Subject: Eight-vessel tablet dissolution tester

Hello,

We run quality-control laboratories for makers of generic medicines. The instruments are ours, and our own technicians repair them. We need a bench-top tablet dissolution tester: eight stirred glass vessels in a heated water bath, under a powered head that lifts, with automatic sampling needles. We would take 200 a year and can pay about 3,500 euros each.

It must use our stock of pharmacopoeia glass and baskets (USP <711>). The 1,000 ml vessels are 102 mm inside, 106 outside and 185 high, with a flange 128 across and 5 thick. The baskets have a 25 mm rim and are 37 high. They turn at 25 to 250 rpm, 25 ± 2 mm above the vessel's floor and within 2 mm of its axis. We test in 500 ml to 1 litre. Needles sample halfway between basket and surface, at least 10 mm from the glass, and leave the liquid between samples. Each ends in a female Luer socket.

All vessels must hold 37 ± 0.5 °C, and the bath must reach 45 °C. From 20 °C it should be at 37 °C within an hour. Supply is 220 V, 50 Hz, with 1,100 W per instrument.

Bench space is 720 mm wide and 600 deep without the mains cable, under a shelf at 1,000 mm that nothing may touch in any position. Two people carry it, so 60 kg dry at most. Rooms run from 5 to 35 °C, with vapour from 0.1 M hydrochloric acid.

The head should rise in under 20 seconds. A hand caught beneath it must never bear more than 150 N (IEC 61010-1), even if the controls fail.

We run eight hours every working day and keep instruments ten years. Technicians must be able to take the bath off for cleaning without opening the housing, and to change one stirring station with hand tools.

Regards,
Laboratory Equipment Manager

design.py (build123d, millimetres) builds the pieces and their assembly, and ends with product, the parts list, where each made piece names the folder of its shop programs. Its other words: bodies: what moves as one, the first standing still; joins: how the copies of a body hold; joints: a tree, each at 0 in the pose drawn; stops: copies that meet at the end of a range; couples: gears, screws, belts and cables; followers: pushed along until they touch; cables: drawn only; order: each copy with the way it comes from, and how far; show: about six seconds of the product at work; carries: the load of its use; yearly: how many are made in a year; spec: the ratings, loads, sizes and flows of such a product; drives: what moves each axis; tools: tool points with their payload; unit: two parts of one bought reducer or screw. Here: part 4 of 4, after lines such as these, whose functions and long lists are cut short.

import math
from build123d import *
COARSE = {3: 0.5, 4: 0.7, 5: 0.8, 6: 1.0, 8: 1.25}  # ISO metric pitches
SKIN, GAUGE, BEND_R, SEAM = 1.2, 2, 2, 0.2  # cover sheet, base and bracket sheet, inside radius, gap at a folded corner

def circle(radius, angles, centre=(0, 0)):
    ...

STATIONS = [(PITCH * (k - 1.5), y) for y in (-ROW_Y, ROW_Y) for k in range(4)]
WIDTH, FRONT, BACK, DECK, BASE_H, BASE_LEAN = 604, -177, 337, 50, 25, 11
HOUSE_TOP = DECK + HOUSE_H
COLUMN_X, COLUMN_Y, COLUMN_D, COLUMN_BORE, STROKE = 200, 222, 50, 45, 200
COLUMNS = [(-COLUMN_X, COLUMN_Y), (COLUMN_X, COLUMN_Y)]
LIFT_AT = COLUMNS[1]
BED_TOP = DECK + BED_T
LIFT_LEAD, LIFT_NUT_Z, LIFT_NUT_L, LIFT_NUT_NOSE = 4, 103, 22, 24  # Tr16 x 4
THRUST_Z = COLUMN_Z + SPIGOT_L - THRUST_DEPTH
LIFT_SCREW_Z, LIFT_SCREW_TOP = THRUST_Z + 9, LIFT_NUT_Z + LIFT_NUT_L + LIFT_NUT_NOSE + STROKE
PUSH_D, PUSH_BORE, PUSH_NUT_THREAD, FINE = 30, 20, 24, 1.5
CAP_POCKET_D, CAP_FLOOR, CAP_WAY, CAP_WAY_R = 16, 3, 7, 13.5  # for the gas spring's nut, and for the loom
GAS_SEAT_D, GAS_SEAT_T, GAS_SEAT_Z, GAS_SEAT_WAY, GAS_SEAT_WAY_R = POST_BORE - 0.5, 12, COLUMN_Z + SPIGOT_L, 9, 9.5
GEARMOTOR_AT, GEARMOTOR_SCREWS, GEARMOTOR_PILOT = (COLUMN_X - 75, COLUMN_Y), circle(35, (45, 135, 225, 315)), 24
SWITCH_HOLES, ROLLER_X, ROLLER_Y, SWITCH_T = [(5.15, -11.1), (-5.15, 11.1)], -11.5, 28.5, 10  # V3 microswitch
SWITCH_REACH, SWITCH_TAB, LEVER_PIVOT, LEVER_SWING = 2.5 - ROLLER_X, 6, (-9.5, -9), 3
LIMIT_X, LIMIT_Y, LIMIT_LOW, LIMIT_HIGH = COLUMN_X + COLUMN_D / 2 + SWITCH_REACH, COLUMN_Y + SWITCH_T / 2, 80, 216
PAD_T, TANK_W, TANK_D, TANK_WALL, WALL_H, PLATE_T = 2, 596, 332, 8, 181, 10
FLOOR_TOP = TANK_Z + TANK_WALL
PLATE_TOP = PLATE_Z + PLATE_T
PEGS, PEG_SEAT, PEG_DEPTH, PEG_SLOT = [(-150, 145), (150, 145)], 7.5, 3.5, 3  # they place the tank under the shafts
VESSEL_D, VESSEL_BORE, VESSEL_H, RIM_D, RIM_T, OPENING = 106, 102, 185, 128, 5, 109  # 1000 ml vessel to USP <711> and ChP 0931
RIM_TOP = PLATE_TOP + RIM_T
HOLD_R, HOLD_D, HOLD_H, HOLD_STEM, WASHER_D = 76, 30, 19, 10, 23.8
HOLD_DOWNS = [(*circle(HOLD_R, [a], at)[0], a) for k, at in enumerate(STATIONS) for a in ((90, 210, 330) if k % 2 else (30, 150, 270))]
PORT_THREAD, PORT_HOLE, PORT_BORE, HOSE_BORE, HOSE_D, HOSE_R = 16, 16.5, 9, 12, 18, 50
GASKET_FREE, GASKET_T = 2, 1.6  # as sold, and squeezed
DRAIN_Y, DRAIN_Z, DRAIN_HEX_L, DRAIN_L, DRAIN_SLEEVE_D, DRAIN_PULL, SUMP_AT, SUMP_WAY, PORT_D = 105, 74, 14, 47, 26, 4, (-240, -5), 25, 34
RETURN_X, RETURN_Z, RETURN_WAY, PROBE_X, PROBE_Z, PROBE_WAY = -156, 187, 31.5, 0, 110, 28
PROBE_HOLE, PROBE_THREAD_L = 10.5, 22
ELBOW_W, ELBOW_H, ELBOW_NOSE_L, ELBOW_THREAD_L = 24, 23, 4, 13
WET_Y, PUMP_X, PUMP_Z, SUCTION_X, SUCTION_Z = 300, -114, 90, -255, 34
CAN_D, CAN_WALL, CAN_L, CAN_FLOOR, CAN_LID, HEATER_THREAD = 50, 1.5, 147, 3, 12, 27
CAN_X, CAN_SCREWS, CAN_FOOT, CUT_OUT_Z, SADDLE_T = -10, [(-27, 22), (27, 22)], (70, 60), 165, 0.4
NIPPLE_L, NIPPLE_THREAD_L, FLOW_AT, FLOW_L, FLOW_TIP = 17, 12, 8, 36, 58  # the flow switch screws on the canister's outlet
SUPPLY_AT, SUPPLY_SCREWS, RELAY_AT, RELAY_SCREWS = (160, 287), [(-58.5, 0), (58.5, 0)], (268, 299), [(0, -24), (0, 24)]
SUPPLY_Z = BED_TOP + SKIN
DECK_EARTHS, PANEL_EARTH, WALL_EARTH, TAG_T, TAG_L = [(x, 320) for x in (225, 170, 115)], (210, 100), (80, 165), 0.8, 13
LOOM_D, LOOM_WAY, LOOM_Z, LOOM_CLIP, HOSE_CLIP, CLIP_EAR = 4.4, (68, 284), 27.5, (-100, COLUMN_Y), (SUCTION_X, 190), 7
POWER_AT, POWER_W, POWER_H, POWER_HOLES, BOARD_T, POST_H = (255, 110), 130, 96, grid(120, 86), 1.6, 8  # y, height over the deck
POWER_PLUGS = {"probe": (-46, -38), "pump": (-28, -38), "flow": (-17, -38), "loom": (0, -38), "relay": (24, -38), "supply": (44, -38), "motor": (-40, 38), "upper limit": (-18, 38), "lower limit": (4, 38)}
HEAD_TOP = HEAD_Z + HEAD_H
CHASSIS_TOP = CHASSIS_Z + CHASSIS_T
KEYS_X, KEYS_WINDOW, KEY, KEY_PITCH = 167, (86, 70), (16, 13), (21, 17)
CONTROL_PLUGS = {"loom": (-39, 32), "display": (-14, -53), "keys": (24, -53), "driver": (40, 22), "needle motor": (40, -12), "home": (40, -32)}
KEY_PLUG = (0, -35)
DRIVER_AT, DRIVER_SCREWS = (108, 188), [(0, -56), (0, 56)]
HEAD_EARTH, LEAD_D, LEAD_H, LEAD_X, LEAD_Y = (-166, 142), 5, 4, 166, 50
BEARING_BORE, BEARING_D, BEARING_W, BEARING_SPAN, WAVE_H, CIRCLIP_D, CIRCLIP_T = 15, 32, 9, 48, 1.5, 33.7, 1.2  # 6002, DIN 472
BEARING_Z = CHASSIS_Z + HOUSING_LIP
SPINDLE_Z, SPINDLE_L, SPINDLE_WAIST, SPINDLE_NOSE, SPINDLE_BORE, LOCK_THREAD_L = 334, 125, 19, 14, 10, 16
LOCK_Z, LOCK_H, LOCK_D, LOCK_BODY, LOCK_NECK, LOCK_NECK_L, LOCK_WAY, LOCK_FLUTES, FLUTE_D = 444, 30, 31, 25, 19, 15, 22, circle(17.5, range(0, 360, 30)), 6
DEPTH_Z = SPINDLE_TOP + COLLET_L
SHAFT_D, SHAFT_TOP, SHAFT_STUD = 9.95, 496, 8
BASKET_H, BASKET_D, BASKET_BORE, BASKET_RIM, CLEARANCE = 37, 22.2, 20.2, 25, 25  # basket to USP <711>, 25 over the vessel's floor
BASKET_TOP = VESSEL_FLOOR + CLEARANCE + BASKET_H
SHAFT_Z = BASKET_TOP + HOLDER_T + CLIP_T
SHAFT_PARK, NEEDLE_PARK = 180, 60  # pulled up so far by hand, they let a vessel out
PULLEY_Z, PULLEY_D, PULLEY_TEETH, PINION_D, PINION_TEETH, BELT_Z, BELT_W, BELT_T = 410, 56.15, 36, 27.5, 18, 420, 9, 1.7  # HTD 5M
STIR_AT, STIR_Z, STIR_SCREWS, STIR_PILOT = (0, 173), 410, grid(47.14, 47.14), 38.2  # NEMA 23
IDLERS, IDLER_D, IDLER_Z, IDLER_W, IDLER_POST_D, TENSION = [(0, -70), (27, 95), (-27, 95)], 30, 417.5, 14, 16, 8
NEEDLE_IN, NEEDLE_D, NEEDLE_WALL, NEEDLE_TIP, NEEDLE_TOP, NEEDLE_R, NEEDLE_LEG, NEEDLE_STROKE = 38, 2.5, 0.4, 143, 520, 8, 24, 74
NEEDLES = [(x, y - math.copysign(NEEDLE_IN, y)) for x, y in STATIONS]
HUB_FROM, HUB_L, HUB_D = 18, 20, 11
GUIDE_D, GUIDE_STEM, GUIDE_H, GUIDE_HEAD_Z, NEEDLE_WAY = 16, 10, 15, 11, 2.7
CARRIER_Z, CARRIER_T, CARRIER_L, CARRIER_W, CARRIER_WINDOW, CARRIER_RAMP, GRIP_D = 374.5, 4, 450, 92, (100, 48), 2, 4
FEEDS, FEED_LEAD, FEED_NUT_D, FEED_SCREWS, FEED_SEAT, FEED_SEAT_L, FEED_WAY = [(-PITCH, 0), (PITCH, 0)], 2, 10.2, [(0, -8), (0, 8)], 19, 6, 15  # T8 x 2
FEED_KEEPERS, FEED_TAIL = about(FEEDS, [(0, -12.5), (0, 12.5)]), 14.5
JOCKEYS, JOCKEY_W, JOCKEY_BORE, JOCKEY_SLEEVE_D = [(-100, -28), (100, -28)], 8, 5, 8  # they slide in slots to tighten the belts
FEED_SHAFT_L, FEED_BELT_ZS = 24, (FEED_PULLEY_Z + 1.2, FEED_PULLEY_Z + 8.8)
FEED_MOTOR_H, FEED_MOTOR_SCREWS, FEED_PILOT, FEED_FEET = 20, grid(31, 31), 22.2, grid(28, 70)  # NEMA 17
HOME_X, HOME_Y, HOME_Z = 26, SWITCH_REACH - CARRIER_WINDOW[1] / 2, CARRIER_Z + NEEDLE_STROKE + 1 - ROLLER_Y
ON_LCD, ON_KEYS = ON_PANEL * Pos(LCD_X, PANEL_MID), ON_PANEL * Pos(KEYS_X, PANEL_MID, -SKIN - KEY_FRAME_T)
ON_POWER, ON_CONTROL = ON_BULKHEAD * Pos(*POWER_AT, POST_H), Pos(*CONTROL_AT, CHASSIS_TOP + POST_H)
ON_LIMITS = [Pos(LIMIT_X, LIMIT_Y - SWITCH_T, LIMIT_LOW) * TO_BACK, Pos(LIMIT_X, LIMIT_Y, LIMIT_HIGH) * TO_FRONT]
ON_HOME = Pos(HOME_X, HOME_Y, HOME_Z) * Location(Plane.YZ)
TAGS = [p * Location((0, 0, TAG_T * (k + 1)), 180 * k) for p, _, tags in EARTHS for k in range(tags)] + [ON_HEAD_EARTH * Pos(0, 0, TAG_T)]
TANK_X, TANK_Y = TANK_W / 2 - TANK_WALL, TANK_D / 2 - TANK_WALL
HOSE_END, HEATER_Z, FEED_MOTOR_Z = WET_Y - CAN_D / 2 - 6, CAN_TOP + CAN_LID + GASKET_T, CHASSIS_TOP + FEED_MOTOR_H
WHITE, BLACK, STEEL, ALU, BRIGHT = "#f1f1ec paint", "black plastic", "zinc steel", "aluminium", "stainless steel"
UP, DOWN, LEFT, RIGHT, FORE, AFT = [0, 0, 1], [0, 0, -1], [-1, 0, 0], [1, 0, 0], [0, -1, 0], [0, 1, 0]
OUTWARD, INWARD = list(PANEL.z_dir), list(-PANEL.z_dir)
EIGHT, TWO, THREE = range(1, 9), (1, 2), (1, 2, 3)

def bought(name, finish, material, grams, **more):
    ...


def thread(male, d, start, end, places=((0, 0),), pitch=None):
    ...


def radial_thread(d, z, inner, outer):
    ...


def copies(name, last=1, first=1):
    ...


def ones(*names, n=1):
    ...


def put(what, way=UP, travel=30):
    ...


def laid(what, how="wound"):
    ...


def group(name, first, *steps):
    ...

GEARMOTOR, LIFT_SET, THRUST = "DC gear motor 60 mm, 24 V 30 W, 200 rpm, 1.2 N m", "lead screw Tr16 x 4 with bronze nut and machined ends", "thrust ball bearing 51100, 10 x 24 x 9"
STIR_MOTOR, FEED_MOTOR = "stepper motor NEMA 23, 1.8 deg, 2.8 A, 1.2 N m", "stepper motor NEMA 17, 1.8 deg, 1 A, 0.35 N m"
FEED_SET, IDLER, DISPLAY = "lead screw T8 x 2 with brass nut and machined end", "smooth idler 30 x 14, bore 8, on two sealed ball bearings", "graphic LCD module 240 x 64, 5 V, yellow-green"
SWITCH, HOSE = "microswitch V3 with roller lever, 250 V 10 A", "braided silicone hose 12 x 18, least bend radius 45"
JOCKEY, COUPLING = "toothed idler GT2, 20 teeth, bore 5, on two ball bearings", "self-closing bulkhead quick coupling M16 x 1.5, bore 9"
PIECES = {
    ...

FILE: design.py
    "Needle grommet": bought("silicone grommet 2.3 x 4", "white plastic", "silicone", 0.2), "Edge seal": bought("edge seal EPDM 4 x 7 for 1.2 sheet, 67 long", "black rubber", "rubber EPDM", 2),
    "Port gasket": bought("flat gasket EPDM 16 x 26 x 2", "#d8d8d0 plastic", "rubber EPDM", 1), "Probe gasket": bought("flat gasket EPDM 10 x 15 x 2", "#d8d8d0 plastic", "rubber EPDM", 0.3),
    "Heater gasket": bought("flat gasket silicone 27 x 36 x 2", "#b5482f plastic", "silicone", 1), "Flow switch gasket": bought("flat gasket EPDM 10 x 15 x 2", "#d8d8d0 plastic", "rubber EPDM", 0.3),
    "Drain coupling": bought(COUPLING, BRIGHT, "stainless steel 316", 110, threads=thread(True, PORT_THREAD, -22, 0, pitch=FINE)), "Drain sleeve": bought(COUPLING, "blackened steel", "stainless steel 316", 40),
    "Vessel": bought("dissolution vessel 1000 ml, borosilicate", "clear", "glass", 310), "Basket": bought("dissolution basket, 40 mesh, USP apparatus 1", "#a39c96 paint", "stainless steel 316", 6),
    "Needle hub": bought("female Luer hub for 2.5 mm tube", "white plastic", "PC", 1),
    "Thrust bearing": bought(THRUST, "steel", "bearing steel 100Cr6", 13), "Thrust bearing shaft washer": bought(THRUST, "steel", "bearing steel 100Cr6", 7),
    "Lift screw": bought(LIFT_SET, "steel", "steel C45", 360, threads=thread(False, 6, LIFT_SCREW_TOP - LIFT_SCREW_Z, LIFT_SCREW_TOP - LIFT_SCREW_Z - 14)),
    "Lift nut": bought(LIFT_SET, "bronze", "phosphor bronze", 165, threads=thread(True, PUSH_NUT_THREAD, LIFT_NUT_L + LIFT_NUT_NOSE, LIFT_NUT_L, pitch=FINE)),
    "Lift buffer": bought("rubber buffer ring NBR 60 Shore A, 26 x 10, for a 16 mm rod", "black rubber", "rubber NBR", 4),
    "Lift gearmotor": bought(GEARMOTOR, "dark grey paint", "mild steel S235", 1000), "Lift gearmotor shaft": bought(GEARMOTOR, "steel", "steel C45", 35),
    "Lift pulley": bought("timing pulley HTD 3M, 30 teeth, bore 10", ALU, "aluminium 6061-T6", 17, threads=radial_thread(4, 5.7, 5, 13)),
    "Lift belt": bought("timing belt HTD 240-3M-9", "black rubber", "rubber CR", 6),
    "Spindle pulley": bought("timing pulley HTD 5M, 36 teeth, bore 14", ALU, "aluminium 6061-T6", 90, threads=radial_thread(4, -4, 7, 15)),
    "Motor pulley": bought("timing pulley HTD 5M, 18 teeth, bore 8", ALU, "aluminium 6061-T6", 22, threads=radial_thread(4, -2.5, 4, 10)),
    "Stirring belt": bought("timing belt HTD 1620-5M-9", "black rubber", "rubber CR", 60), "Idler sleeve": bought(IDLER, "steel", "bearing steel 100Cr6", 7), "Idler": bought(IDLER, ALU, "aluminium 6061-T6", 30),
    "Stirring motor": bought(STIR_MOTOR, "dark grey paint", "mild steel S235", 680, threads=thread(False, 4, 0, -8, STIR_SCREWS)), "Stirring motor shaft": bought(STIR_MOTOR, "steel", "steel C45", 20),
    "Needle motor": bought(FEED_MOTOR, "dark grey paint", "mild steel S235", 275, threads=thread(False, 3, 0, -8, FEED_MOTOR_SCREWS)), "Needle motor shaft": bought(FEED_MOTOR, "steel", "steel C45", 6),
    "Double pulley": bought("timing pulley GT2, 20 teeth, 14 wide, bore 5", ALU, "aluminium 6061-T6", 5, threads=radial_thread(3, 8, 2.5, 6)),
    "Feed pulley": bought("timing pulley GT2, 20 teeth, bore 8", ALU, "aluminium 6061-T6", 6, threads=radial_thread(4, -3.8, 4, 9)), "Feed belt": bought("timing belt GT2 340 x 6", "black rubber", "rubber CR", 3),
    "Jockey sleeve": bought(JOCKEY, "steel", "bearing steel 100Cr6", 2), "Jockey": bought(JOCKEY, ALU, "aluminium 6061-T6", 3),
    "Feed screw": bought(FEED_SET, BRIGHT, "stainless steel 304", 35, threads=thread(True, 6, -FEED_TAIL, -FEED_SEAT_L)),
    "Feed nut": bought(FEED_SET, "brass", "brass C360", 11, threads=thread(False, 3, 0, -3.5, FEED_SCREWS)),
    "Limit switch": bought(SWITCH, BLACK, "PBT-GF30 V0", 8), "Home switch": bought(SWITCH, BLACK, "PBT-GF30 V0", 8),
    "Limit lever": bought(SWITCH, BRIGHT, "stainless steel 304", 1), "Home lever": bought(SWITCH, BRIGHT, "stainless steel 304", 1),
    "Pump": bought("magnetic-drive pump 24 V 15 W, 10 l/min", BLACK, "PP", 380),
    "Flow switch": bought("flow switch, reed contact closed above 1.5 l/min, 24 V 0.5 A, female M16 x 1.5 to 12 mm tail", BLACK, "PP", 30, threads=thread(False, PORT_THREAD, 0, NIPPLE_L + GASKET_T - FLOW_AT, pitch=FINE)),
    "Elbow": bought("block elbow 24 square, female M16 x 1.5 to 12 mm tail", BRIGHT, "stainless steel 316", 75, threads=thread(False, PORT_THREAD, 0, -ELBOW_THREAD_L, pitch=FINE)),
    "Suction hose": bought(HOSE, "#e4e2da plastic", "silicone", 70, tube=HOSE_D), "Pump hose": bought(HOSE + ", 205 long", "#e4e2da plastic", "silicone", 35, tube=HOSE_D), "Return hose": bought(HOSE + ", 165 long", "#e4e2da plastic", "silicone", 28, tube=HOSE_D),
    "Hose clip": bought("worm-drive hose clip DIN 3017, 12 to 20, 9 x 0.6", BRIGHT, "stainless steel 304", 5, flexible=True), "Cut-out band": bought("worm-drive hose clip DIN 3017, 40 to 60, 9 x 0.6", BRIGHT, "stainless steel 304", 9, flexible=True),
    "Heater": bought("screw-in immersion heater 220 V 900 W", BRIGHT, "stainless steel 316", 270, threads=thread(True, HEATER_THREAD, 0, -14, pitch=FINE)),
    "Thermal cut-out": bought("thermal cut-out for pipes, potted, with leads, 60 C, 250 V 10 A, manual reset", BLACK, "bakelite", 12),
    "Temperature probe": bought("temperature probe PT1000 class A, three wires, with M8 plug", BRIGHT, "stainless steel 316", 28, threads=thread(True, 10, 0, -PROBE_THREAD_L, pitch=1)),
    "Power supply": bought("enclosed power supply 220 V to 24 V 150 W", ALU, "aluminium 5052-H32", 480, threads=thread(False, 3, 0, 5, SUPPLY_SCREWS)),
    "Heater relay": bought("solid-state relay 250 V 25 A, input 4 to 32 V", BLACK, "PBT-GF30 V0", 100),
    "Mains inlet": bought("mains inlet IEC 60320 C14 with 8 A fuse and two-pole switch, 250 V", BLACK, "PA6 V0", 35), "Earth tag": bought("earth ring terminal 4 mm", "tin", "copper", 0.7),
    "Stepper driver": bought("microstepping driver 20 to 50 V, 4.2 A", "dark grey paint", "aluminium 6063-T6", 230),
    "Display": bought(DISPLAY, BLACK, "FR4", 100), "Display glass": bought(DISPLAY, "#62822a plastic", "glass", 50),
    "Number key": bought("key switch 12 x 12 with blue cap 16 x 13", "#2f86e8 plastic", "ABS", 2), "Function key": bought("key switch 12 x 12 with orange cap 16 x 13", "#f0a04b plastic", "ABS", 2),
}

BODIES = {
    "frame": ["Base tray-1"],
    "head": [*ones("Chassis", "Head cover", "Overlay", "Display", "Display glass", "Key frame", "Key board", "Controller", "Stepper driver", "Lift nut", "Push tube", "Loom grommet", "Stirring bracket",
                   "Stirring motor", "Stirring belt", "Needle motor bracket", "Needle motor", "Home switch", "Gas spring tube", "Gas spring nut", "Earth screw", "Jockey spacer", "Lower jockey screw", "Upper jockey screw"), "Earth washer-6", "Earth tag-8",
             *[copy for count, names in {
                 2: ("Column", "Column bush", "Column clamp", "Column cap", "Driver screw", "Feed belt", "Feed bearing outer ring", "Guide rod", "Home switch screw", "Home switch nut", "Jockey sleeve", "Jockey nut"),
                 3: ("Idler post", "Idler post washer", "Idler post screw", "Idler sleeve", "Idler washer", "Idler screw"),
                 4: ("Pinch screw", "Tie screw", "Cover lug", "Cover screw", "Display standoff", "Display screw", "Key stud", "Key nut", "Board spacer", "Controller screw", "Stirring bracket screw",
                     "Stirring motor screw", "Needle bracket washer", "Needle bracket screw", "Needle motor screw", "Keeper washer", "Keeper screw", "Rod clip", "Tie spacer", "Jockey washer"),
                 6: ("Clamp bolt", "Function key", "Lead clip", "Lead clip screw"), 8: ("Bearing housing", "Wave washer", "Circlip", "Needle bush", "Needle guide"), 10: ("Number key",),
                 16: ("Spindle bearing outer ring", "Guide clip"), 24: ("Housing screw",)}.items() for name in names for copy in copies(name, count)]],
    "lift screw": ones("Lift screw", "Lift buffer", "Lift bearing inner ring", "Lift circlip", "Thrust bearing shaft washer", "Stop washer", "Stop screw", "Lift pulley", "Lift set screw"),
    "lift rotor": ["Lift gearmotor shaft-1", "Lift pulley-2", "Lift set screw-2"],
    "stirring rotor": ones("Stirring motor shaft", "Motor pulley", "Motor set screw"),
    **{f"spindle {n}": [*ones("Spindle", "Slinger", "Spindle pulley", "Spindle set screw", "Drag ring", "Collet", "Spindle bearing inner ring", n=n), f"Spindle bearing inner ring-{n + 8}"] for n in EIGHT},
    **{f"depth {n}": ones("Depth collar", "Depth set screw", n=n) for n in EIGHT}, **{f"lock {n}": [f"Lock knob-{n}"] for n in EIGHT},
    **{f"shaft {n}": ones("Shaft", "Basket holder", "Basket clip", "Basket", n=n) for n in EIGHT},
    **{f"idler {n}": [f"Idler-{n}"] for n in THREE}, **{f"jockey {n}": [f"Jockey-{n}"] for n in TWO},
    "carrier": ["Carrier-1", *copies("Feed nut", 2), *copies("Feed nut screw", 4), *copies("Carrier bush", 2), *copies("Needle grommet", 8)],
    **{f"needle {n}": ones("Needle", "Needle sleeve", "Needle hub", n=n) for n in EIGHT},
    "lower limit": ["Limit lever-1"], "upper limit": ["Limit lever-2"], "home": ["Home lever-1"],
    "needle rotor": ones("Needle motor shaft", "Double pulley", "Double pulley set screw"),
    **{f"feed screw {n}": ones("Feed screw", "Feed bearing inner ring", "Feed lock nut", "Feed pulley", "Feed set screw", n=n) for n in TWO},
    **{f"hold-down {n}": [f"Hold-down knob-{n}"] for n in range(1, 25)}, **{f"vessel {n}": [f"Vessel-{n}"] for n in EIGHT}, "drain": ["Drain sleeve-1"],
}


def joint(name, kind, on, place, z, moves=None, **more):
    return {"name": name, "type": kind, "on": on, "moves": moves or name, "at": [*place, z], "axis": UP, **more}


def lever_joint(name, on, switch, start):
    pivot = Plane(switch * Pos(*LEVER_PIVOT, SWITCH_T / 2))
    return {"name": name, "type": "hinge", "on": on, "moves": name, "at": list(pivot.origin), "axis": list(pivot.z_dir), "range": [start, start + LEVER_SWING]}


# The ranges of both lifts run from stop to stop. The head works on its lower stop; at the top their switches end them 2 or 3 short
# The keys are bought switches and have no joints. With its lock off, a shaft also pulls out downward
# To let a vessel out, its shaft is unlocked, pulled up and locked there, and its needle is pulled up; pushed back, they come to rest at the heights that were set.
# A head that is held up stays behind while nut and push tube run down, onto the buffer 2 below their working place
JOINTS = [
    joint("lift", "slide", "frame", LIFT_AT, HOUSE_TOP, "head", range=[0, STROKE]),
    joint("lift screw", "hinge", "frame", LIFT_AT, THRUST_Z), joint("lift rotor", "hinge", "frame", GEARMOTOR_AT, BED_TOP),
    *[joint(f"spindle {n}", "hinge", "head", STATIONS[n - 1], BEARING_Z + BEARING_SPAN / 2) for n in EIGHT],
    joint("stirring rotor", "hinge", "head", STIR_AT, STIR_Z), *[joint(f"idler {n}", "hinge", "head", IDLERS[n - 1], BELT_Z) for n in THREE],
    joint("needles", "slide", "head", (0, 0), CARRIER_Z, "carrier", range=[0, NEEDLE_STROKE]),
    joint("needle rotor", "hinge", "head", (0, 0), FEED_MOTOR_Z), *[joint(f"feed screw {n}", "hinge", "head", FEEDS[n - 1], CHASSIS_TOP) for n in TWO],
    *[joint(f"jockey {n}", "hinge", "head", JOCKEYS[n - 1], FEED_BELT_ZS[n - 1] + 3) for n in TWO],
    *[joint(f"needle {n}", "slide", "carrier", NEEDLES[n - 1], CARRIER_Z, range=[0, HEAD_TOP + GUIDE_H - NEEDLE_TIP], comes_out=True, holds_by=ones("Needle grommet", "Needle", n=n)) for n in EIGHT],
    lever_joint("lower limit", "frame", ON_LIMITS[0], 0), lever_joint("upper limit", "frame", ON_LIMITS[1], 0), lever_joint("home", "head", ON_HOME, -LEVER_SWING),
    *[joint(f"shaft {n}", "slide", f"spindle {n}", STATIONS[n - 1], PULLEY_Z, range=[0, SPINDLE_Z - SHAFT_Z], after={f"lock {n}": 360}, holds_by=ones("Collet", "Shaft", n=n)) for n in EIGHT],
    *[joint(f"depth {n}", "slide", f"shaft {n}", STATIONS[n - 1], DEPTH_Z, range=[-SHAFT_PARK, SHAFT_TOP - DEPTH_Z], comes_out=True,
            after={f"shaft {n}": SHAFT_PARK}, holds_by=ones("Depth set screw", "Shaft", n=n)) for n in EIGHT],
    *[joint(f"lock {n}", "screw", f"spindle {n}", STATIONS[n - 1], LOCK_Z, range=[0, 360 * LOCK_THREAD_L], pitch=1, comes_out=True, after={f"shaft {n}": SHAFT_PARK}) for n in EIGHT],
    *[joint(f"hold-down {n}", "screw", "frame", place[:2], RIM_TOP, range=[0, 360 * 13], pitch=COARSE[5], comes_out=True) for n, place in enumerate(HOLD_DOWNS, 1)],
    *[joint(f"vessel {n}", "slide", "frame", STATIONS[n - 1], PLATE_TOP, range=[0, VESSEL_H + HOLD_H + RIM_T], comes_out=True, holds_by="hand",
            after={"lift": STROKE, "needles": NEEDLE_STROKE, f"shaft {n}": SHAFT_PARK, f"needle {n}": NEEDLE_PARK, **{f"hold-down {3 * n - k}": 180 for k in range(3)}}) for n in EIGHT],
    joint("drain", "slide", "frame", (-TANK_W / 2 - DRAIN_L + 12, DRAIN_Y), DRAIN_Z, axis=RIGHT, range=[0, DRAIN_PULL], holds_by=ones("Drain sleeve", "Drain coupling")),
]

JOINS = [
    # stitch welds under the deck; spot welds along the housing's lip; fillet welds on the lugs; TIG seams round the canister
    *[[copy, "Base tray-1", "weld"] for copy in copies("Base rail", 2) + ["Cross tube-1"]], ["Housing front-1", "Housing shell-1", "weld"], *[[copy, "Head cover-1", "weld"] for copy in copies("Cover lug", 4)],
    *[[copy, "Canister tube-1", "weld"] for copy in ones("Canister floor", "Canister lid", "Canister spigot", "Canister nipple")],
    # self-clinching parts: the sheet flows into their undercut, before it is coated
    *[[copy, sheet, "press"] for sheet, fitted in (("Base tray-1", copies("Base nut", 12) + copies("Earth stud", 3) + copies("Cradle stud", 2)), ("Back panel-1", ["Earth stud-4"]), ("Housing front-1", copies("Wall nut", 4) + copies("Socket stud", 2) + ["Earth stud-5"]),
                                                   ("Housing shell-1", copies("Back nut", 4) + copies("Collar nut", 8)), ("Bulkhead-1", copies("Board standoff", 4)),
                                                   ("Head cover-1", copies("Display standoff", 4) + copies("Key stud", 4)), ("Needle motor bracket-1", copies("Home switch nut", 2))) for copy in fitted],
    *[[f"{piece}-{n}", plate, "press"] for n in TWO for piece, plate in (("Feed bearing outer ring", "Chassis-1"), ("Carrier bush", "Carrier-1"))],
    ["Loom bush-1", "Post foot-1", "press"], ["Edge seal-1", "Bulkhead-1", "clamp"], ["Lift circlip-1", "Lift screw-1", "snap"],
    ["Column cap-2", "Push tube-1", "rests"], ["Gas spring seat-1", "Post foot-1", "rests"],
    *[[f"{a}-{n}", f"{b}-{n}", how] for n in TWO for a, b, how in (("Post", "Post foot", "press"), ("Column bush", "Column", "snap"), ("Column clamp", "Column", "clamp"))],
    ["Lift bearing outer ring-1", "Post foot-2", "press"], ["Thrust bearing shaft washer-1", "Lift screw-1", "press"], ["Lift bearing inner ring-1", "Lift screw-1", "press"],
    ["Lift buffer-1", "Lift screw-1", "press"],
    # solvent cement, which welds the acrylic, and is annealed after
    *[[wall, "Tank floor-1", "glue"] for wall in ones("Tank front", "Tank back", "Tank left wall", "Tank right wall")],
    *[[side, long, "glue"] for side in ones("Tank left wall", "Tank right wall") for long in ones("Tank front", "Tank back")],
    *[[f"Corner block-{n}", wall, "glue"] for n in range(1, 5) for wall in ("Tank front-1" if n < 3 else "Tank back-1", "Tank left wall-1" if n % 2 else "Tank right wall-1")],
    ["Pad-1", "Base tray-1", "rests"], ["Tank floor-1", "Pad-1", "rests"], ["Overlay-1", "Head cover-1", "glue"],
    *[[stud, "Vessel plate-1", "glue"] for stud in copies("Hold-down stud", 24)],  # epoxy in the thread
    # each worm-drive clip squeezes its hose behind the tail's barb; a larger one draws the cut-out onto the canister's thin wall
    *[["Cut-out band-1", copy, "clamp"] for copy in ones("Thermal cut-out", "Canister tube")],
    *[[f"Hose clip-{n}", hose, "clamp"] for n, hose in enumerate([h for h in ones("Suction hose", "Pump hose", "Return hose") for _ in TWO], 1)],
    *[[hose, tail, "clamp"] for hose, tails in (("Suction hose-1", ("Elbow-1", "Pump-1")), ("Pump hose-1", ("Pump-1", "Canister spigot-1")), ("Return hose-1", ("Flow switch-1", "Return socket-1"))) for tail in tails],
    *[[copy, "Key board-1", "solder"] for copy in copies("Number key", 10) + copies("Function key", 6)],
    *[[f"Spindle bearing inner ring-{n + k}", f"Spindle-{n}", "press"] for n in EIGHT for k in (0, 8)],
    *[[f"{a}-{n}", f"{b}-{n}", how] for n in EIGHT for a, b, how in (("Slinger", "Spindle", "snap"), ("Circlip", "Bearing housing", "snap"), ("Basket", "Basket clip", "snap"),
                                                                     ("Needle hub", "Needle", "glue"), ("Needle sleeve", "Needle", "glue"))],
    *[[f"Rod clip-{n + k}", f"Guide rod-{n}", "snap"] for n in TWO for k in (0, 2)],
    *[[f"Guide clip-{n + k}", f"{piece}-{n}", "snap"] for n in EIGHT for k, piece in ((0, "Needle bush"), (8, "Needle guide"))],
    *[[f"{piece}-{n}", plate, "press"] for n in EIGHT for piece, plate in (("Needle bush", "Chassis-1"), ("Needle guide", "Head cover-1"))],
]


def cartridge(n):
    def bearing(k):
        return ones("Spindle bearing inner ring", "Spindle bearing outer ring", n=k)

    return [group(f"spindle set {n}", f"Spindle-{n}", laid(f"Drag ring-{n}", "threaded"), put(bearing(n), DOWN, 20), put(bearing(n + 8), UP, 75)),
            group(f"cartridge {n}", f"Bearing housing-{n}", put(f"@spindle set {n}", UP, 75), put(f"Wave washer-{n}", UP, 70), put(f"Circlip-{n}", UP, 70), put(f"Slinger-{n}", DOWN, 12)),
            group(f"stirrer {n}", f"Shaft-{n}", put(f"Basket clip-{n}", DOWN, 12), put(f"Basket holder-{n}", DOWN, 20), put(f"Basket-{n}", DOWN, 12)),
            group(f"depth collar {n}", f"Depth collar-{n}", put(f"Depth set screw-{n}", AFT, 6)),
            group(f"needle {n}", f"Needle-{n}", put(f"Needle sleeve-{n}", DOWN, 335), put(f"Needle hub-{n}", RIGHT, 10))]


def earth(n, way, *tags):
    return [put(f"Earth washer-{n}", way, 14), *[put(f"Earth tag-{k}", way, 14) for k in tags], put(f"Earth nut-{n}", way, 14)]


# The needle belts are slack until their jockeys go in: they are looped under the motor's pulley while its bracket is still loose.
ORDER = [
    *[step for n in EIGHT for step in cartridge(n)],

    group("left post", "Post foot-1", put("Post-1", UP, 45), put("Loom bush-1", DOWN, 12)),
    group("right post", "Post foot-2", put(ones("Lift bearing inner ring", "Lift bearing outer ring"), DOWN, 12), put(ones("Thrust bearing", "Thrust bearing shaft washer"), UP, 12), put("Post-2", UP, 45)),
    group("lift screw set", ones("Lift screw", "Lift nut"), put("Lift buffer-1", DOWN, 65), put("Stop washer-1"), put("Stop screw-1"), put("Push tube-1", UP, 230)),
    group("counterbalance", ones("Gas spring tube", "Gas spring rod"), put("Gas spring seat-1", DOWN, 15)),
    *[group(f"column {n}", f"Column-{n}", put(f"Column bush-{n}", DOWN, 35)) for n in TWO],
    group("limit switches", "Limit bracket-1", *[put(ones("Limit switch", "Limit lever", n=n), FORE) for n in TWO], put(copies("Limit switch screw", 4), AFT), put(copies("Limit switch nut", 4), FORE, 12)),
    group("heater", "Canister tube-1", put("Canister floor-1", DOWN), put("Canister lid-1"), put("Canister spigot-1", FORE), put("Canister nipple-1", LEFT), put("Heater gasket-1"), put("Heater-1", UP, 145),
          put("Flow switch gasket-1", LEFT), put("Flow switch-1", LEFT), put("Thermal cut-out-1", RIGHT), laid("Cut-out band-1")),
    group("bulkhead", "Bulkhead-1", put(copies("Board standoff", 4), LEFT, 12), put(copies("Bulkhead grommet", 2), LEFT, 10), put("Edge seal-1", DOWN, 10),
          put("Power board-1", RIGHT), put(copies("Power board screw", 4), RIGHT, 10)),
    group("supply", "Supply shelf-1", put("Power supply-1"), put(copies("Supply screw", 2), DOWN, 10)),
    group("housing", "Housing shell-1", {"put": ["Housing front-1"], "path": [[0, 20, 0], [0, 0, -205]]}, put(copies("Wall nut", 4), UP, 10), put(copies("Back nut", 4), FORE, 10), put(copies("Collar nut", 8), DOWN, 10),
          put(["Earth stud-5", *copies("Socket stud", 2)], FORE, 15), *earth(5, AFT, 7), put("Return socket-1", AFT, 15), put(copies("Socket washer", 2), AFT, 10), put(copies("Socket nut", 2), AFT, 10)),
    group("back panel", "Back panel-1", put("Mains inlet-1", AFT, 35), put(copies("Inlet screw", 2), AFT), put(copies("Inlet nut", 2), FORE),
          put("Earth stud-4", AFT, 15), *earth(4, FORE, 6)),
    group("tank", "Tank floor-1", put(ones("Tank front", "Tank back")), put(ones("Tank left wall", "Tank right wall"), UP, 190), put(copies("Corner block", 4)),
          put("Port gasket-4", LEFT), put(ones("Drain coupling", "Drain sleeve"), LEFT), put("Port gasket-1", RIGHT), put("Drain pick-up-1", RIGHT),
          put("Probe gasket-1", AFT, 15), put("Temperature probe-1", AFT, 50), put("Probe washer-1", FORE, 35), put("Probe nut-1", FORE, 35)),
    group("stirring motor", "Stirring bracket-1", put(ones("Stirring motor", "Stirring motor shaft"), DOWN, 85), put(copies("Stirring motor screw", 4)), put("Motor pulley-1"), put("Motor set screw-1", RIGHT, 10)),
    group("needle motor", "Needle motor bracket-1", put(copies("Home switch nut", 2), LEFT, 5), put(ones("Needle motor", "Needle motor shaft"), UP, 85), put(copies("Needle motor screw", 4), DOWN), put("Double pulley-1", DOWN),
          put("Double pulley set screw-1", RIGHT, 8)),
    *[group(f"feed screw set {n}", ones("Feed screw", "Feed nut", n=n), put(f"Feed pulley-{n}", DOWN), put(f"Feed set screw-{n}", RIGHT, 8)) for n in TWO],
    group("needle carrier", "Carrier-1", put(copies("Carrier bush", 2), DOWN, 12), put(copies("Needle grommet", 8), UP, 10)),
    group("keys", "Key board-1", put(copies("Number key", 10) + copies("Function key", 6), OUTWARD, 10)),
    group("cover", "Head cover-1", put(copies("Cover lug", 4), DOWN), put(copies("Display standoff", 4) + copies("Key stud", 4), OUTWARD, 20), put("Overlay-1", OUTWARD, 10),
          put(ones("Display", "Display glass"), INWARD, 15), put(copies("Display screw", 4), INWARD, 10), put("Key frame-1", INWARD, 20), put("@keys", INWARD, 15), put(copies("Key nut", 4), INWARD, 10),
          put(copies("Needle guide", 8), UP, 10), put(copies("Guide clip", 16, 9), LEFT, 12)),
    group("head drive", "Chassis-1", put(copies("Needle bush", 8), UP, 15), put(copies("Guide clip", 8), LEFT, 12), put([f"@cartridge {n}" for n in EIGHT], UP, 20), put(copies("Housing screw", 24), UP, 60),
          put(copies("Column clamp", 2)), put(copies("Clamp bolt", 6), UP, 55), put(copies("Tie spacer", 4)), put(copies("Column cap", 2), UP, 15), put(copies("Tie screw", 4), UP, 55),
          put(copies("Feed bearing inner ring", 2) + copies("Feed bearing outer ring", 2), UP, 10),
          put(copies("Keeper washer", 4), UP, 10), put(copies("Keeper screw", 4), UP, 10), put(copies("Lead clip", 6), UP, 10), put(copies("Lead clip screw", 6), UP, 12),
          put("Earth washer-6", UP, 10), put("Earth tag-8", UP, 10), put("Earth screw-1", UP, 12),
          put([f"@feed screw set {n}" for n in TWO], UP, 20), put(copies("Feed lock nut", 2), DOWN, 12), put("@needle motor"),
          put(copies("Jockey washer", 2), UP, 10), put("Jockey spacer-1", UP, 10), put(copies("Jockey sleeve", 2) + copies("Jockey", 2), UP, 12), laid(copies("Feed belt", 2)),
          put(copies("Needle bracket washer", 4), UP, 10), put(copies("Needle bracket screw", 4), UP, 15),
          put(ones("Lower jockey screw", "Upper jockey screw"), UP, 40), put(copies("Jockey washer", 4, 3), DOWN, 15), put(copies("Jockey nut", 2), DOWN, 15),
          put(copies("Guide rod", 2), UP, 15), put(copies("Rod clip", 2), LEFT, 12), put("@needle carrier", UP, 105), put(copies("Feed nut screw", 4), UP, 12), put(copies("Rod clip", 4, 3), LEFT, 12),
          put(ones("Home switch", "Home lever"), UP, 65), put(copies("Home switch screw", 2), RIGHT, 15),
          put(copies("Idler post", 3)), put(copies("Idler post washer", 3), DOWN, 10), put(copies("Idler post screw", 3), DOWN), put(copies("Spindle pulley", 8), UP, 60), put(copies("Spindle set screw", 8), RIGHT, 12),
          put(copies("Idler sleeve", 3) + copies("Idler", 3), UP, 20), put(copies("Idler washer", 3), UP, 10), put(copies("Idler screw", 3), UP, 12), put("@stirring motor"),
          put(copies("Stirring bracket screw", 4), UP, 15), laid("Stirring belt-1"), put(copies("Board spacer", 4), UP, 10),
          put("Stepper driver-1"), put(copies("Driver screw", 2), UP, 15), put([f"@stirrer {n}" for n in EIGHT], DOWN, 165)),

    {"put": ["Base tray-1"]}, put(copies("Base rail", 2), DOWN), put("Cross tube-1", DOWN), put(copies("Base nut", 10), DOWN, 10), put(copies("Base nut", 12, 11), FORE, 10), put(copies("Earth stud", 3), DOWN, 15),
    put(copies("Cradle stud", 2), UP, 15), put("Elbow-1", DOWN), put("Elbow cradle-1", DOWN), put(copies("Cradle nut", 2), DOWN, 15),
    *earth(1, UP, 1), *earth(2, UP, 2, 3), *earth(3, UP, 4, 5), put(copies("Foot", 4), DOWN), put("Deck grommet-1", UP, 10), put("Lift bed-1"), put(copies("Bed screw", 4), UP, 35),
    put(["@left post", "@right post"], DOWN, 395), put(copies("Post screw", 8)), put("@lift screw set", UP, 390), put("Lift circlip-1", DOWN, 18), put("Lift key-1", RIGHT, 10),
    put(ones("Lift gearmotor", "Lift gearmotor shaft"), UP, 40), put(copies("Gearmotor screw", 4), UP, 90), put(copies("Gearmotor washer", 4), DOWN, 15), put(copies("Gearmotor nut", 4), DOWN, 15),
    put("Lift pulley-1", DOWN, 15), put("Lift set screw-1", RIGHT, 12), put("Lift pulley-2", DOWN, 15), put("Lift set screw-2", RIGHT, 12), laid("Lift belt-1"), put("Belt guard-1", DOWN), put(copies("Guard screw", 2), DOWN),
    put("@limit switches"), put(copies("Limit bracket washer", 2), UP, 10), put(copies("Limit bracket screw", 2), UP, 15),
    put("Pump-1"), put(copies("Pump screw", 2), UP, 12), put("@heater"), put(copies("Canister screw", 2), UP, 12),
    laid("Pump hose-1", "threaded"), laid(copies("Hose clip", 4, 3)), put("@bulkhead"), put(copies("Bulkhead screw", 2), UP, 12),
    put("@supply"), put(copies("Shelf screw", 2), UP, 12), put("Heater relay-1"), put(copies("Relay screw", 2), UP, 12), put(copies("Peg washer", 2), UP, 10), put(copies("Tank peg", 2), UP, 12),
    put("@housing", UP, 385), put(copies("Wall screw", 4), DOWN, 12), put(copies("Collar", 2), UP, 175), put(copies("Collar screw", 8), UP, 15), put([f"@column {n}" for n in TWO], UP, 390), put(copies("Guide ring", 2), UP, 45),
    put("@counterbalance", UP, 340), put("Pad-1"), put("Port gasket-6", UP, 10), put("Port gasket-5", FORE, 10), {"put": ["@tank"], "path": [[0, 0, PEG_DEPTH], [0, -30, 0], [0, 0, 210]]},
    put("Port gasket-2", FORE), put("Tank port-2", FORE), put("Port gasket-3"), put("Tank port-1"),
    put(ones("Loom clip", "Hose hanger"), DOWN), put(copies("Deck clip screw", 2), DOWN), laid(ones("Suction hose", "Return hose"), "threaded"), laid([f"Hose clip-{n}" for n in (1, 2, 5, 6)]),
    put("Vessel plate-1"), put(copies("Plate screw", 4)), put(copies("Hold-down stud", 24), UP, 15), put(copies("Centring washer", 24), UP, 20), put(copies("Centring nut", 24), UP, 15),
    put(copies("Vessel", 8), UP, 200), put(copies("Hold-down knob", 24), UP, 15),
    put("@head drive", UP, 200), put(copies("Pinch screw", 4), RIGHT, 40), put("Gas spring nut-1", UP, 12), put("Loom grommet-1", UP, 15),
    put("Controller-1"), put(copies("Controller screw", 4), UP, 10),
    put("@cover", UP, 160), put(copies("Cover screw", 4), DOWN, 25), put(copies("Collet", 8), UP, 40), put(copies("Lock knob", 8), UP, 55), put([f"@depth collar {n}" for n in EIGHT], UP, 35),
    put([f"@needle {n}" for n in EIGHT], UP, 335), put("@back panel", AFT, 200), put(copies("Back screw", 6), AFT, 12),
]


def run(body, d, *corners):
    """A cable's way along straight runs, with bends of three and a half diameters' radius."""
    points = [Vector(c) for c in corners]
    ways = [(b - a).normalized() for a, b in zip(points, points[1:])]
    through = [(points[0], ways[0])]
    for p, come, go in zip(points[1:], ways, ways[1:]):
        setback = 3.5 * d * math.tan(math.radians(come.get_angle(go)) / 2)
        through += [(p - come * setback, come), (p + go * setback, go)]
    return [[body, list(p), list(way)] for p, way in through + [(points[-1], ways[-1])]]


def cable(body, d, finish, *corners):
    return {"d": d, "finish": finish, "through": run(body, d, *corners)}


def earth_lead(tag, up, *corners):
    """It rises from that tag on the deck."""
    return cable("frame", CORE, EARTH, EARTH_ENDS[tag], (*EARTH_ENDS[tag][:2], up), *corners)


def inlet_lead(finish, x, y, terminal):
    """From that tab of the inlet, in a service loop over the supply, to its terminal."""
    return cable("frame", CORE, finish, (x, INLET_Y, 200), (x, y, 200), (95, y, 200), (95, y, 178), (250, y, 178), (250, y, terminal), (235.5, y, terminal))


def switch_leads(body, *corners):
    """Two wires side by side, which part for the switch's two tabs."""
    return [cable(body, 1.6, finish, *[Vector(c) + Vector(0.6, 0.6, 0.6) * side for c in corners[:-2]], *[Vector(c) + Vector(0, 0, SWITCH_TAB * side) for c in corners[-2:]])
            for side, finish in ((-1, BLUE), (1, BROWN))]


def power_plug(name, out):
    """The socket on the power board, and the first corner, at x = out."""
    seat = (ON_POWER * Pos(*POWER_PLUGS[name], BOARD_T)).position
    return [tuple(seat), (out, seat.Y, seat.Z)]


def control_plug(name, up):
    seat = (ON_CONTROL * Pos(*CONTROL_PLUGS[name], BOARD_T)).position
    return [tuple(seat), (seat.X, seat.Y, up)]


def in_post(body, radius, angle, z, out=0, around=0, up=1):
    """A point of the loom in the left post, and its heading there."""
    (x, y), (u, v) = circle(1, (angle, angle + 90))
    return [body, [*circle(radius, [angle], COLUMNS[0])[0], z], [out * x + around * u, out * y + around * v, up]]


def coil(z, pitch, turns, radius=13.2):
    """The loom's retractile part, round the gas spring: it rises through the spring's seat, and leaves under the cap's grommet."""
    end = round(360 * turns)
    return [in_post("frame", 5.5, 180, THRUST_Z - 2, out=0.3), in_post("frame", 11, 180, GAS_SEAT_Z + GAS_SEAT_T, out=0.2), in_post("frame", radius, 240, z - 14, around=2),
            *[in_post("frame" if a < end / 2 else "head", radius, a, z + pitch * a / 360, around=2 * math.pi * radius, up=pitch) for a in range(0, end + 1, 90)],
            in_post("head", radius, end + 120, z + pitch * turns + 14, around=2)]


# Rails and leads:
#   220 V, 5 A: inlet, 8 A fuse and two-pole switch (the only stop, it cuts everything) -> the supply's terminals; from them -> solid-state relay -> cut-out -> heater (4.1 A), 1.5 mm2.
#     Only live, neutral and earth leave the back panel. Each has a service loop in a releasable tie, so that the panel lies on the bench with its leads on; the earth is the last to go taut.
#   Earth: inlet -> a stud of its own on the deck, and one on the back panel. Two more on the deck -> supply and heater; housing and, by the loom's fifth core, chassis.
#     The head's cover, over 24 V only, is bonded through its four bare lugs.
#   24 V, 6.5 A, supply -> power board, 6.3 A fuse; its four fuses sit in holders at its back edge. From it: pump (0.6 A); the loom (3.15 A fuse); the PT1000, against a reference resistor;
#     the solid-state relay's input, in series with the flow switch, so that the heater is dead unless water moves through it;
#     lift motor (2.5 A fuse) by an H-bridge that brakes at rest and limits it to 2 A upward (900 N) and 0.5 A downward, where it only lets the head sink.
#     If the nut stalls on its buffer before the lower switch has seen the head, the descent was blocked, and the lift runs back up.
#     The lift runs only while its key is held. The upper switch blocks the bridge's upward input; from the lower one the head creeps onto its stop, and only there can a test start.
#   Loom, 24 V 3 A and RS-485 (terminated and biased at both ends), coiled in the left post -> controller, 4 A fuse. From it: stirring driver (24 V, step, direction, enable) -> stirring motor, 2.8 A;
#     needle motor, 1 A, from the driver module on the board; home switch; display (20 cores in a sleeve) and keys, each with a loop that lets the cover be lifted.
#   5 V, 1 A: a converter on each of the two boards.
# Plugs, push-on terminals and the ties round the bundles in the housing are left out
GREY, BROWN, BLUE, EARTH = "#77797c plastic", "#6b4226 plastic", "#2a5db0 plastic", "#7fae2a plastic"
INLET_Y, CORE, LOW = BACK + SKIN - 28, 2.8, CHASSIS_TOP + LEAD_H
EARTH_ENDS = [tuple((tag * Pos(TAG_L, 0, TAG_T)).position) for tag in TAGS]
LCD_PLUG, KEYS_PLUG = (ON_LCD * Pos(-76, -15, -16)).position, (ON_KEYS * Pos(*KEY_PLUG, -BOARD_T)).position
CABLES = [
    inlet_lead(BROWN, 258, 281, SUPPLY_Z + 90), inlet_lead(BLUE, 242, 286, SUPPLY_Z + 80),
    cable("frame", CORE, BROWN, (235.5, 290, SUPPLY_Z + 90), (282, 290, SUPPLY_Z + 90), (282, 306, 110), (282, 306, 74)),
    cable("frame", CORE, BROWN, (270, 312, 74), (270, 312, 100), (280, 276, 150), (280, 276, 228), (200, 297, 228), (22, 297, 228), (22, 297, CUT_OUT_Z + 10)),
    cable("frame", CORE, BROWN, (22, 303, CUT_OUT_Z + 10), (22, 303, 190), (18, 328, 227), (1.3, 311.3, 227)),
    cable("frame", CORE, BLUE, (235.5, 292, SUPPLY_Z + 80), (270, 298, SUPPLY_Z + 80), (270, 298, 233), (200, 300, 233), (6, 300, 233)),
    earth_lead(0, 135, (88, 309, 135), (88, 306, 165), (200, 292, 165), (254, 292, 165), (254, INLET_Y, 165)),
    earth_lead(2, 76, (225, 329, 76), (252, 310, 90), (252, 287, SUPPLY_Z + 40), (235.5, 287, SUPPLY_Z + 40)),
    earth_lead(1, 228, (80, 303, 228), (5.5, 303, 228)),
    cable("frame", CORE, EARTH, (246, INLET_Y, 164), (246, 299, 164), (246, 299, 146), (226, 324, 108), (PANEL_EARTH[0], 333, 108), EARTH_ENDS[5]),
    earth_lead(3, 172, (84, 255, 178), (WALL_EARTH[0], 173, 178), EARTH_ENDS[6]),
    earth_lead(4, 100, (70, 312, 108), (62, 258, 126), power_plug("loom", 0)[0]),
    cable("head", 1.6, EARTH, EARTH_ENDS[7], (*EARTH_ENDS[7][:2], 385), (-151, 218, 390), control_plug("loom", 0)[0]),
    cable("frame", 4, GREY, *power_plug("supply", 70), (70, 283, 170), (210, 275, 170), (264, 275, 170), (264, 283, SUPPLY_Z + 66), (235.5, 283, SUPPLY_Z + 66)),
    cable("frame", 4, GREY, *power_plug("relay", 64), (76, 264, 112), (262, 264, 112), (262, 285, 96), (262, 285, 74)),
    cable("frame", 4, GREY, *power_plug("motor", 66), (90, 215, 212), (125, 215, 212), (125, 215, BED_TOP + 125)),
    *switch_leads("frame", *power_plug("upper limit", 75), (120, 258, 198), (280, 258, 198), (280, COLUMN_Y, LIMIT_HIGH), (LIMIT_X + 14.5, COLUMN_Y, LIMIT_HIGH)),
    *switch_leads("frame", *power_plug("lower limit", 75), (110, 263, 188), (288, 263, 188), (288, 245, 110), (288, COLUMN_Y, LIMIT_LOW), (LIMIT_X + 14.5, COLUMN_Y, LIMIT_LOW)),
    cable("frame", 4, GREY, *power_plug("pump", 72), (72, 232, 91), (26, 232, 91), (8, 232, 116), (-65, 245, 135), (-65, WET_Y, 135), (-65, WET_Y, PUMP_Z + 22)),
    cable("frame", 4, GREY, *power_plug("probe", 78), (78, 228, 89), (22, 228, 89), (PROBE_X, 220, PROBE_Z), (PROBE_X, TANK_D / 2 + GASKET_T + 20, PROBE_Z)),
    *switch_leads("frame", *power_plug("flow", 84), (84, 228.6, 93.2), (26, 228.6, 93.2), (26, 228.6, RETURN_Z), (-65, 228.6, RETURN_Z), (-65, WET_Y - 18, RETURN_Z)),
    {"d": LOOM_D, "finish": "black rubber", "through": [
        *run("frame", LOOM_D, *power_plug("loom", LOOM_WAY[0]), (*LOOM_WAY, 85), (*LOOM_WAY, LOOM_Z), (-20, COLUMN_Y, LOOM_Z), (*COLUMNS[0], LOOM_Z), (*COLUMNS[0], 52)), *coil(140, 10.5, 22.5),
        *run("head", LOOM_D, (CAP_WAY_R - COLUMN_X, COLUMN_Y, 416), (CAP_WAY_R - COLUMN_X, COLUMN_Y, 450), *control_plug("loom", 450)[::-1])]},
    cable("head", LEAD_D, GREY, *control_plug("display", 394), (-LEAD_X, 125, 394), (-LEAD_X, 125, LOW), (-LEAD_X, -151, LOW), (30, -151, LOW), (30, -113, LOW), (LCD_PLUG.X, -126, LOW), tuple(LCD_PLUG)),
    cable("head", 4, GREY, *control_plug("keys", 392), (-45, 119, 392), (-20, 119, LOW), (LEAD_X, 120, LOW), (LEAD_X, -58, LOW), (114, -58, LOW), (114, -90, LOW), (KEYS_X, -90, LOW), (KEYS_X, -125, 359), tuple(KEYS_PLUG)),
    cable("head", 4, GREY, *control_plug("driver", 385), (-30, 236, 385), (40, 236, 385), (50, 212, 366), (DRIVER_AT[0] - 37.5, 212, 366)),
    cable("head", 4, GREY, (STIR_AT[0], STIR_AT[1] + 34.5, 362), (STIR_AT[0], 228, 362), (30, 228, 378), (76, 222, 394), (76, 164, 394), (76, 164, 372)),
    cable("head", 4, GREY, *control_plug("needle motor", 400), (-52, 130, 400), (-3, 112, 380), (-3, 90, LOW), (-3, LEAD_Y, LOW), (-44, LEAD_Y, LOW), (-44, 16, LOW), (-44, 16, 385), (-44, 0, 405), (-27, 0, 405)),
    *switch_leads("head", *control_plug("home", 384), (-50, 128, 384), (3, 116, 370), (3, 92, LOW), (3, LEAD_Y, LOW), (31, LEAD_Y, LOW), (31, 19, LOW), (33, 19, 390), (31, 19, HOME_Z), (31, HOME_Y + 14.5, HOME_Z)),
]

product = {
    "name": "Tablet dissolution tester", "yearly": 200, "pieces": PIECES, "bodies": BODIES, "joins": JOINS, "joints": JOINTS, "order": ORDER, "cables": CABLES,
    "stops": [{"joint": "lift", "at": 0, "between": ["Column-1", "Post foot-1"]}, {"joint": "lift", "at": STROKE, "between": ["Lift nut-1", "Stop washer-1"]},
              {"joint": "needles", "at": 0, "between": ["Carrier bush-1", "Rod clip-1"]}, {"joint": "needles", "at": NEEDLE_STROKE, "between": ["Carrier bush-1", "Rod clip-3"]},
              *[{"joint": f"vessel {n}", "at": 0, "between": [f"Vessel-{n}", "Vessel plate-1"]} for n in EIGHT],
              *[{"joint": "drain", "at": end, "between": ones("Drain sleeve", "Drain coupling")} for end in (0, DRAIN_PULL)],
              *[{"joint": f"needle {n}", "at": 0, "between": ones("Needle sleeve", "Needle grommet", n=n)} for n in EIGHT],
              *[{"joint": f"{name} {n}", "at": end, "between": ones("Depth collar", "Collet", n=n)} for n in EIGHT for name, end in (("shaft", 0), ("depth", -SHAFT_PARK))],
              *[{"joint": f"shaft {n}", "at": SPINDLE_Z - SHAFT_Z, "between": ones("Basket clip", "Spindle", n=n)} for n in EIGHT]],
    "couples": [{"follows": "lift screw", "drive": "lift", "ratio": -360 / LIFT_LEAD, "between": ones("Lift screw", "Lift nut"), "unit": True},
                {"follows": "lift rotor", "drive": "lift screw", "between": ["Lift pulley-2", "Lift pulley-1"], "belt": "Lift belt-1"},
                {"follows": "stirring rotor", "drive": "spindle 1", "between": ones("Motor pulley", "Spindle pulley"), "belt": "Stirring belt-1"},
                *[{"follows": f"spindle {n}", "drive": "spindle 1", "between": [f"Spindle pulley-{n}", "Spindle pulley-1"], "belt": "Stirring belt-1"} for n in EIGHT[1:]],
                *[{"follows": f"idler {n}", "drive": "spindle 1", "between": [f"Idler-{n}", "Spindle pulley-1"], "belt": "Stirring belt-1", "crossed": True} for n in THREE],
                {"follows": "feed screw 1", "drive": "needles", "ratio": -360 / FEED_LEAD, "between": ones("Feed screw", "Feed nut"), "unit": True},
                {"follows": "needle rotor", "drive": "feed screw 1", "between": ones("Double pulley", "Feed pulley"), "belt": "Feed belt-1"},
                {"follows": "feed screw 2", "drive": "needle rotor", "between": ["Feed pulley-2", "Double pulley-1"], "belt": "Feed belt-2"},
                *[{"follows": f"jockey {n}", "drive": "needle rotor", "between": [f"Jockey-{n}", "Double pulley-1"], "belt": f"Feed belt-{n}"} for n in TWO]],
    "followers": [{"joint": name, "between": pair, "toward": 1} for name, pair in (
        ("lower limit", ["Limit lever-1", "Column-2"]), ("upper limit", ["Limit lever-2", "Column-2"]), ("home", ["Home lever-1", "Carrier-1"]))],
    # The lead screws rise at 5.2 degrees and lock themselves, so neither lift has a brake. The stirring motor gives 0.55 N m at 500 rpm.
    # The head weighs 200 N and the gas spring bears 71 to 87 N of it. It sinks by the rest, against the friction of its PTFE guides and the spring's seal, and a hand under it bears under 150 N.
    # Lifting takes about 225 N; the bridge's current limit sets the peak.
    "drives": [{"joint": "lift", "by": ones("Lift gearmotor", "Lift gearmotor shaft"), "rated": 500, "peak": 900, "speed": 13},
               {"joint": "spindle 1", "by": ones("Stirring motor", "Stirring motor shaft"), "rated": 1, "peak": 2.2, "speed": 1500},
               {"joint": "needles", "by": ones("Needle motor", "Needle motor shaft"), "rated": 60, "peak": 150, "speed": 15}],
    "carries": [{"on": ["Tank floor-1"], "newtons": 300}, {"on": ["Vessel plate-1"], "newtons": 80}],  # the bath with what floats in it; eight litres of medium while the bath is empty
    "tools": [*[{"on": f"Basket-{n}", "at": [*STATIONS[n - 1], BASKET_TOP - BASKET_H], "payload_kg": 0.01} for n in EIGHT], {"on": "Needle-1", "at": [*NEEDLES[0], NEEDLE_TIP], "payload_kg": 0.02}],
    "show": [{"move": {"lift": STROKE, "needles": NEEDLE_STROKE}, "seconds": 1.8}, {"move": {"lift": 0}, "seconds": 1.6}, {"move": {"spindle 1": -540}, "seconds": 1.2, "steady": True},
             {"move": {"spindle 1": -1080, "needles": 0}, "seconds": 1.2, "steady": True}, {"move": {"spindle 1": -1440}, "seconds": 0.8, "steady": True}],
    "spec": {"grams": 47000,
             "size": [None, BACK + SKIN + 7 - FRONT, NEEDLE_TOP + HUB_D / 2], "volts": 220, "watts": 1100, "hot": {"Heater-1": 80},
             "flows": [{"of": "water", "bar": 0.3, "in": [*SUMP_AT, FLOOR_TOP], "out": [RETURN_X, TANK_Y, RETURN_Z], "bore": 8}]},
}
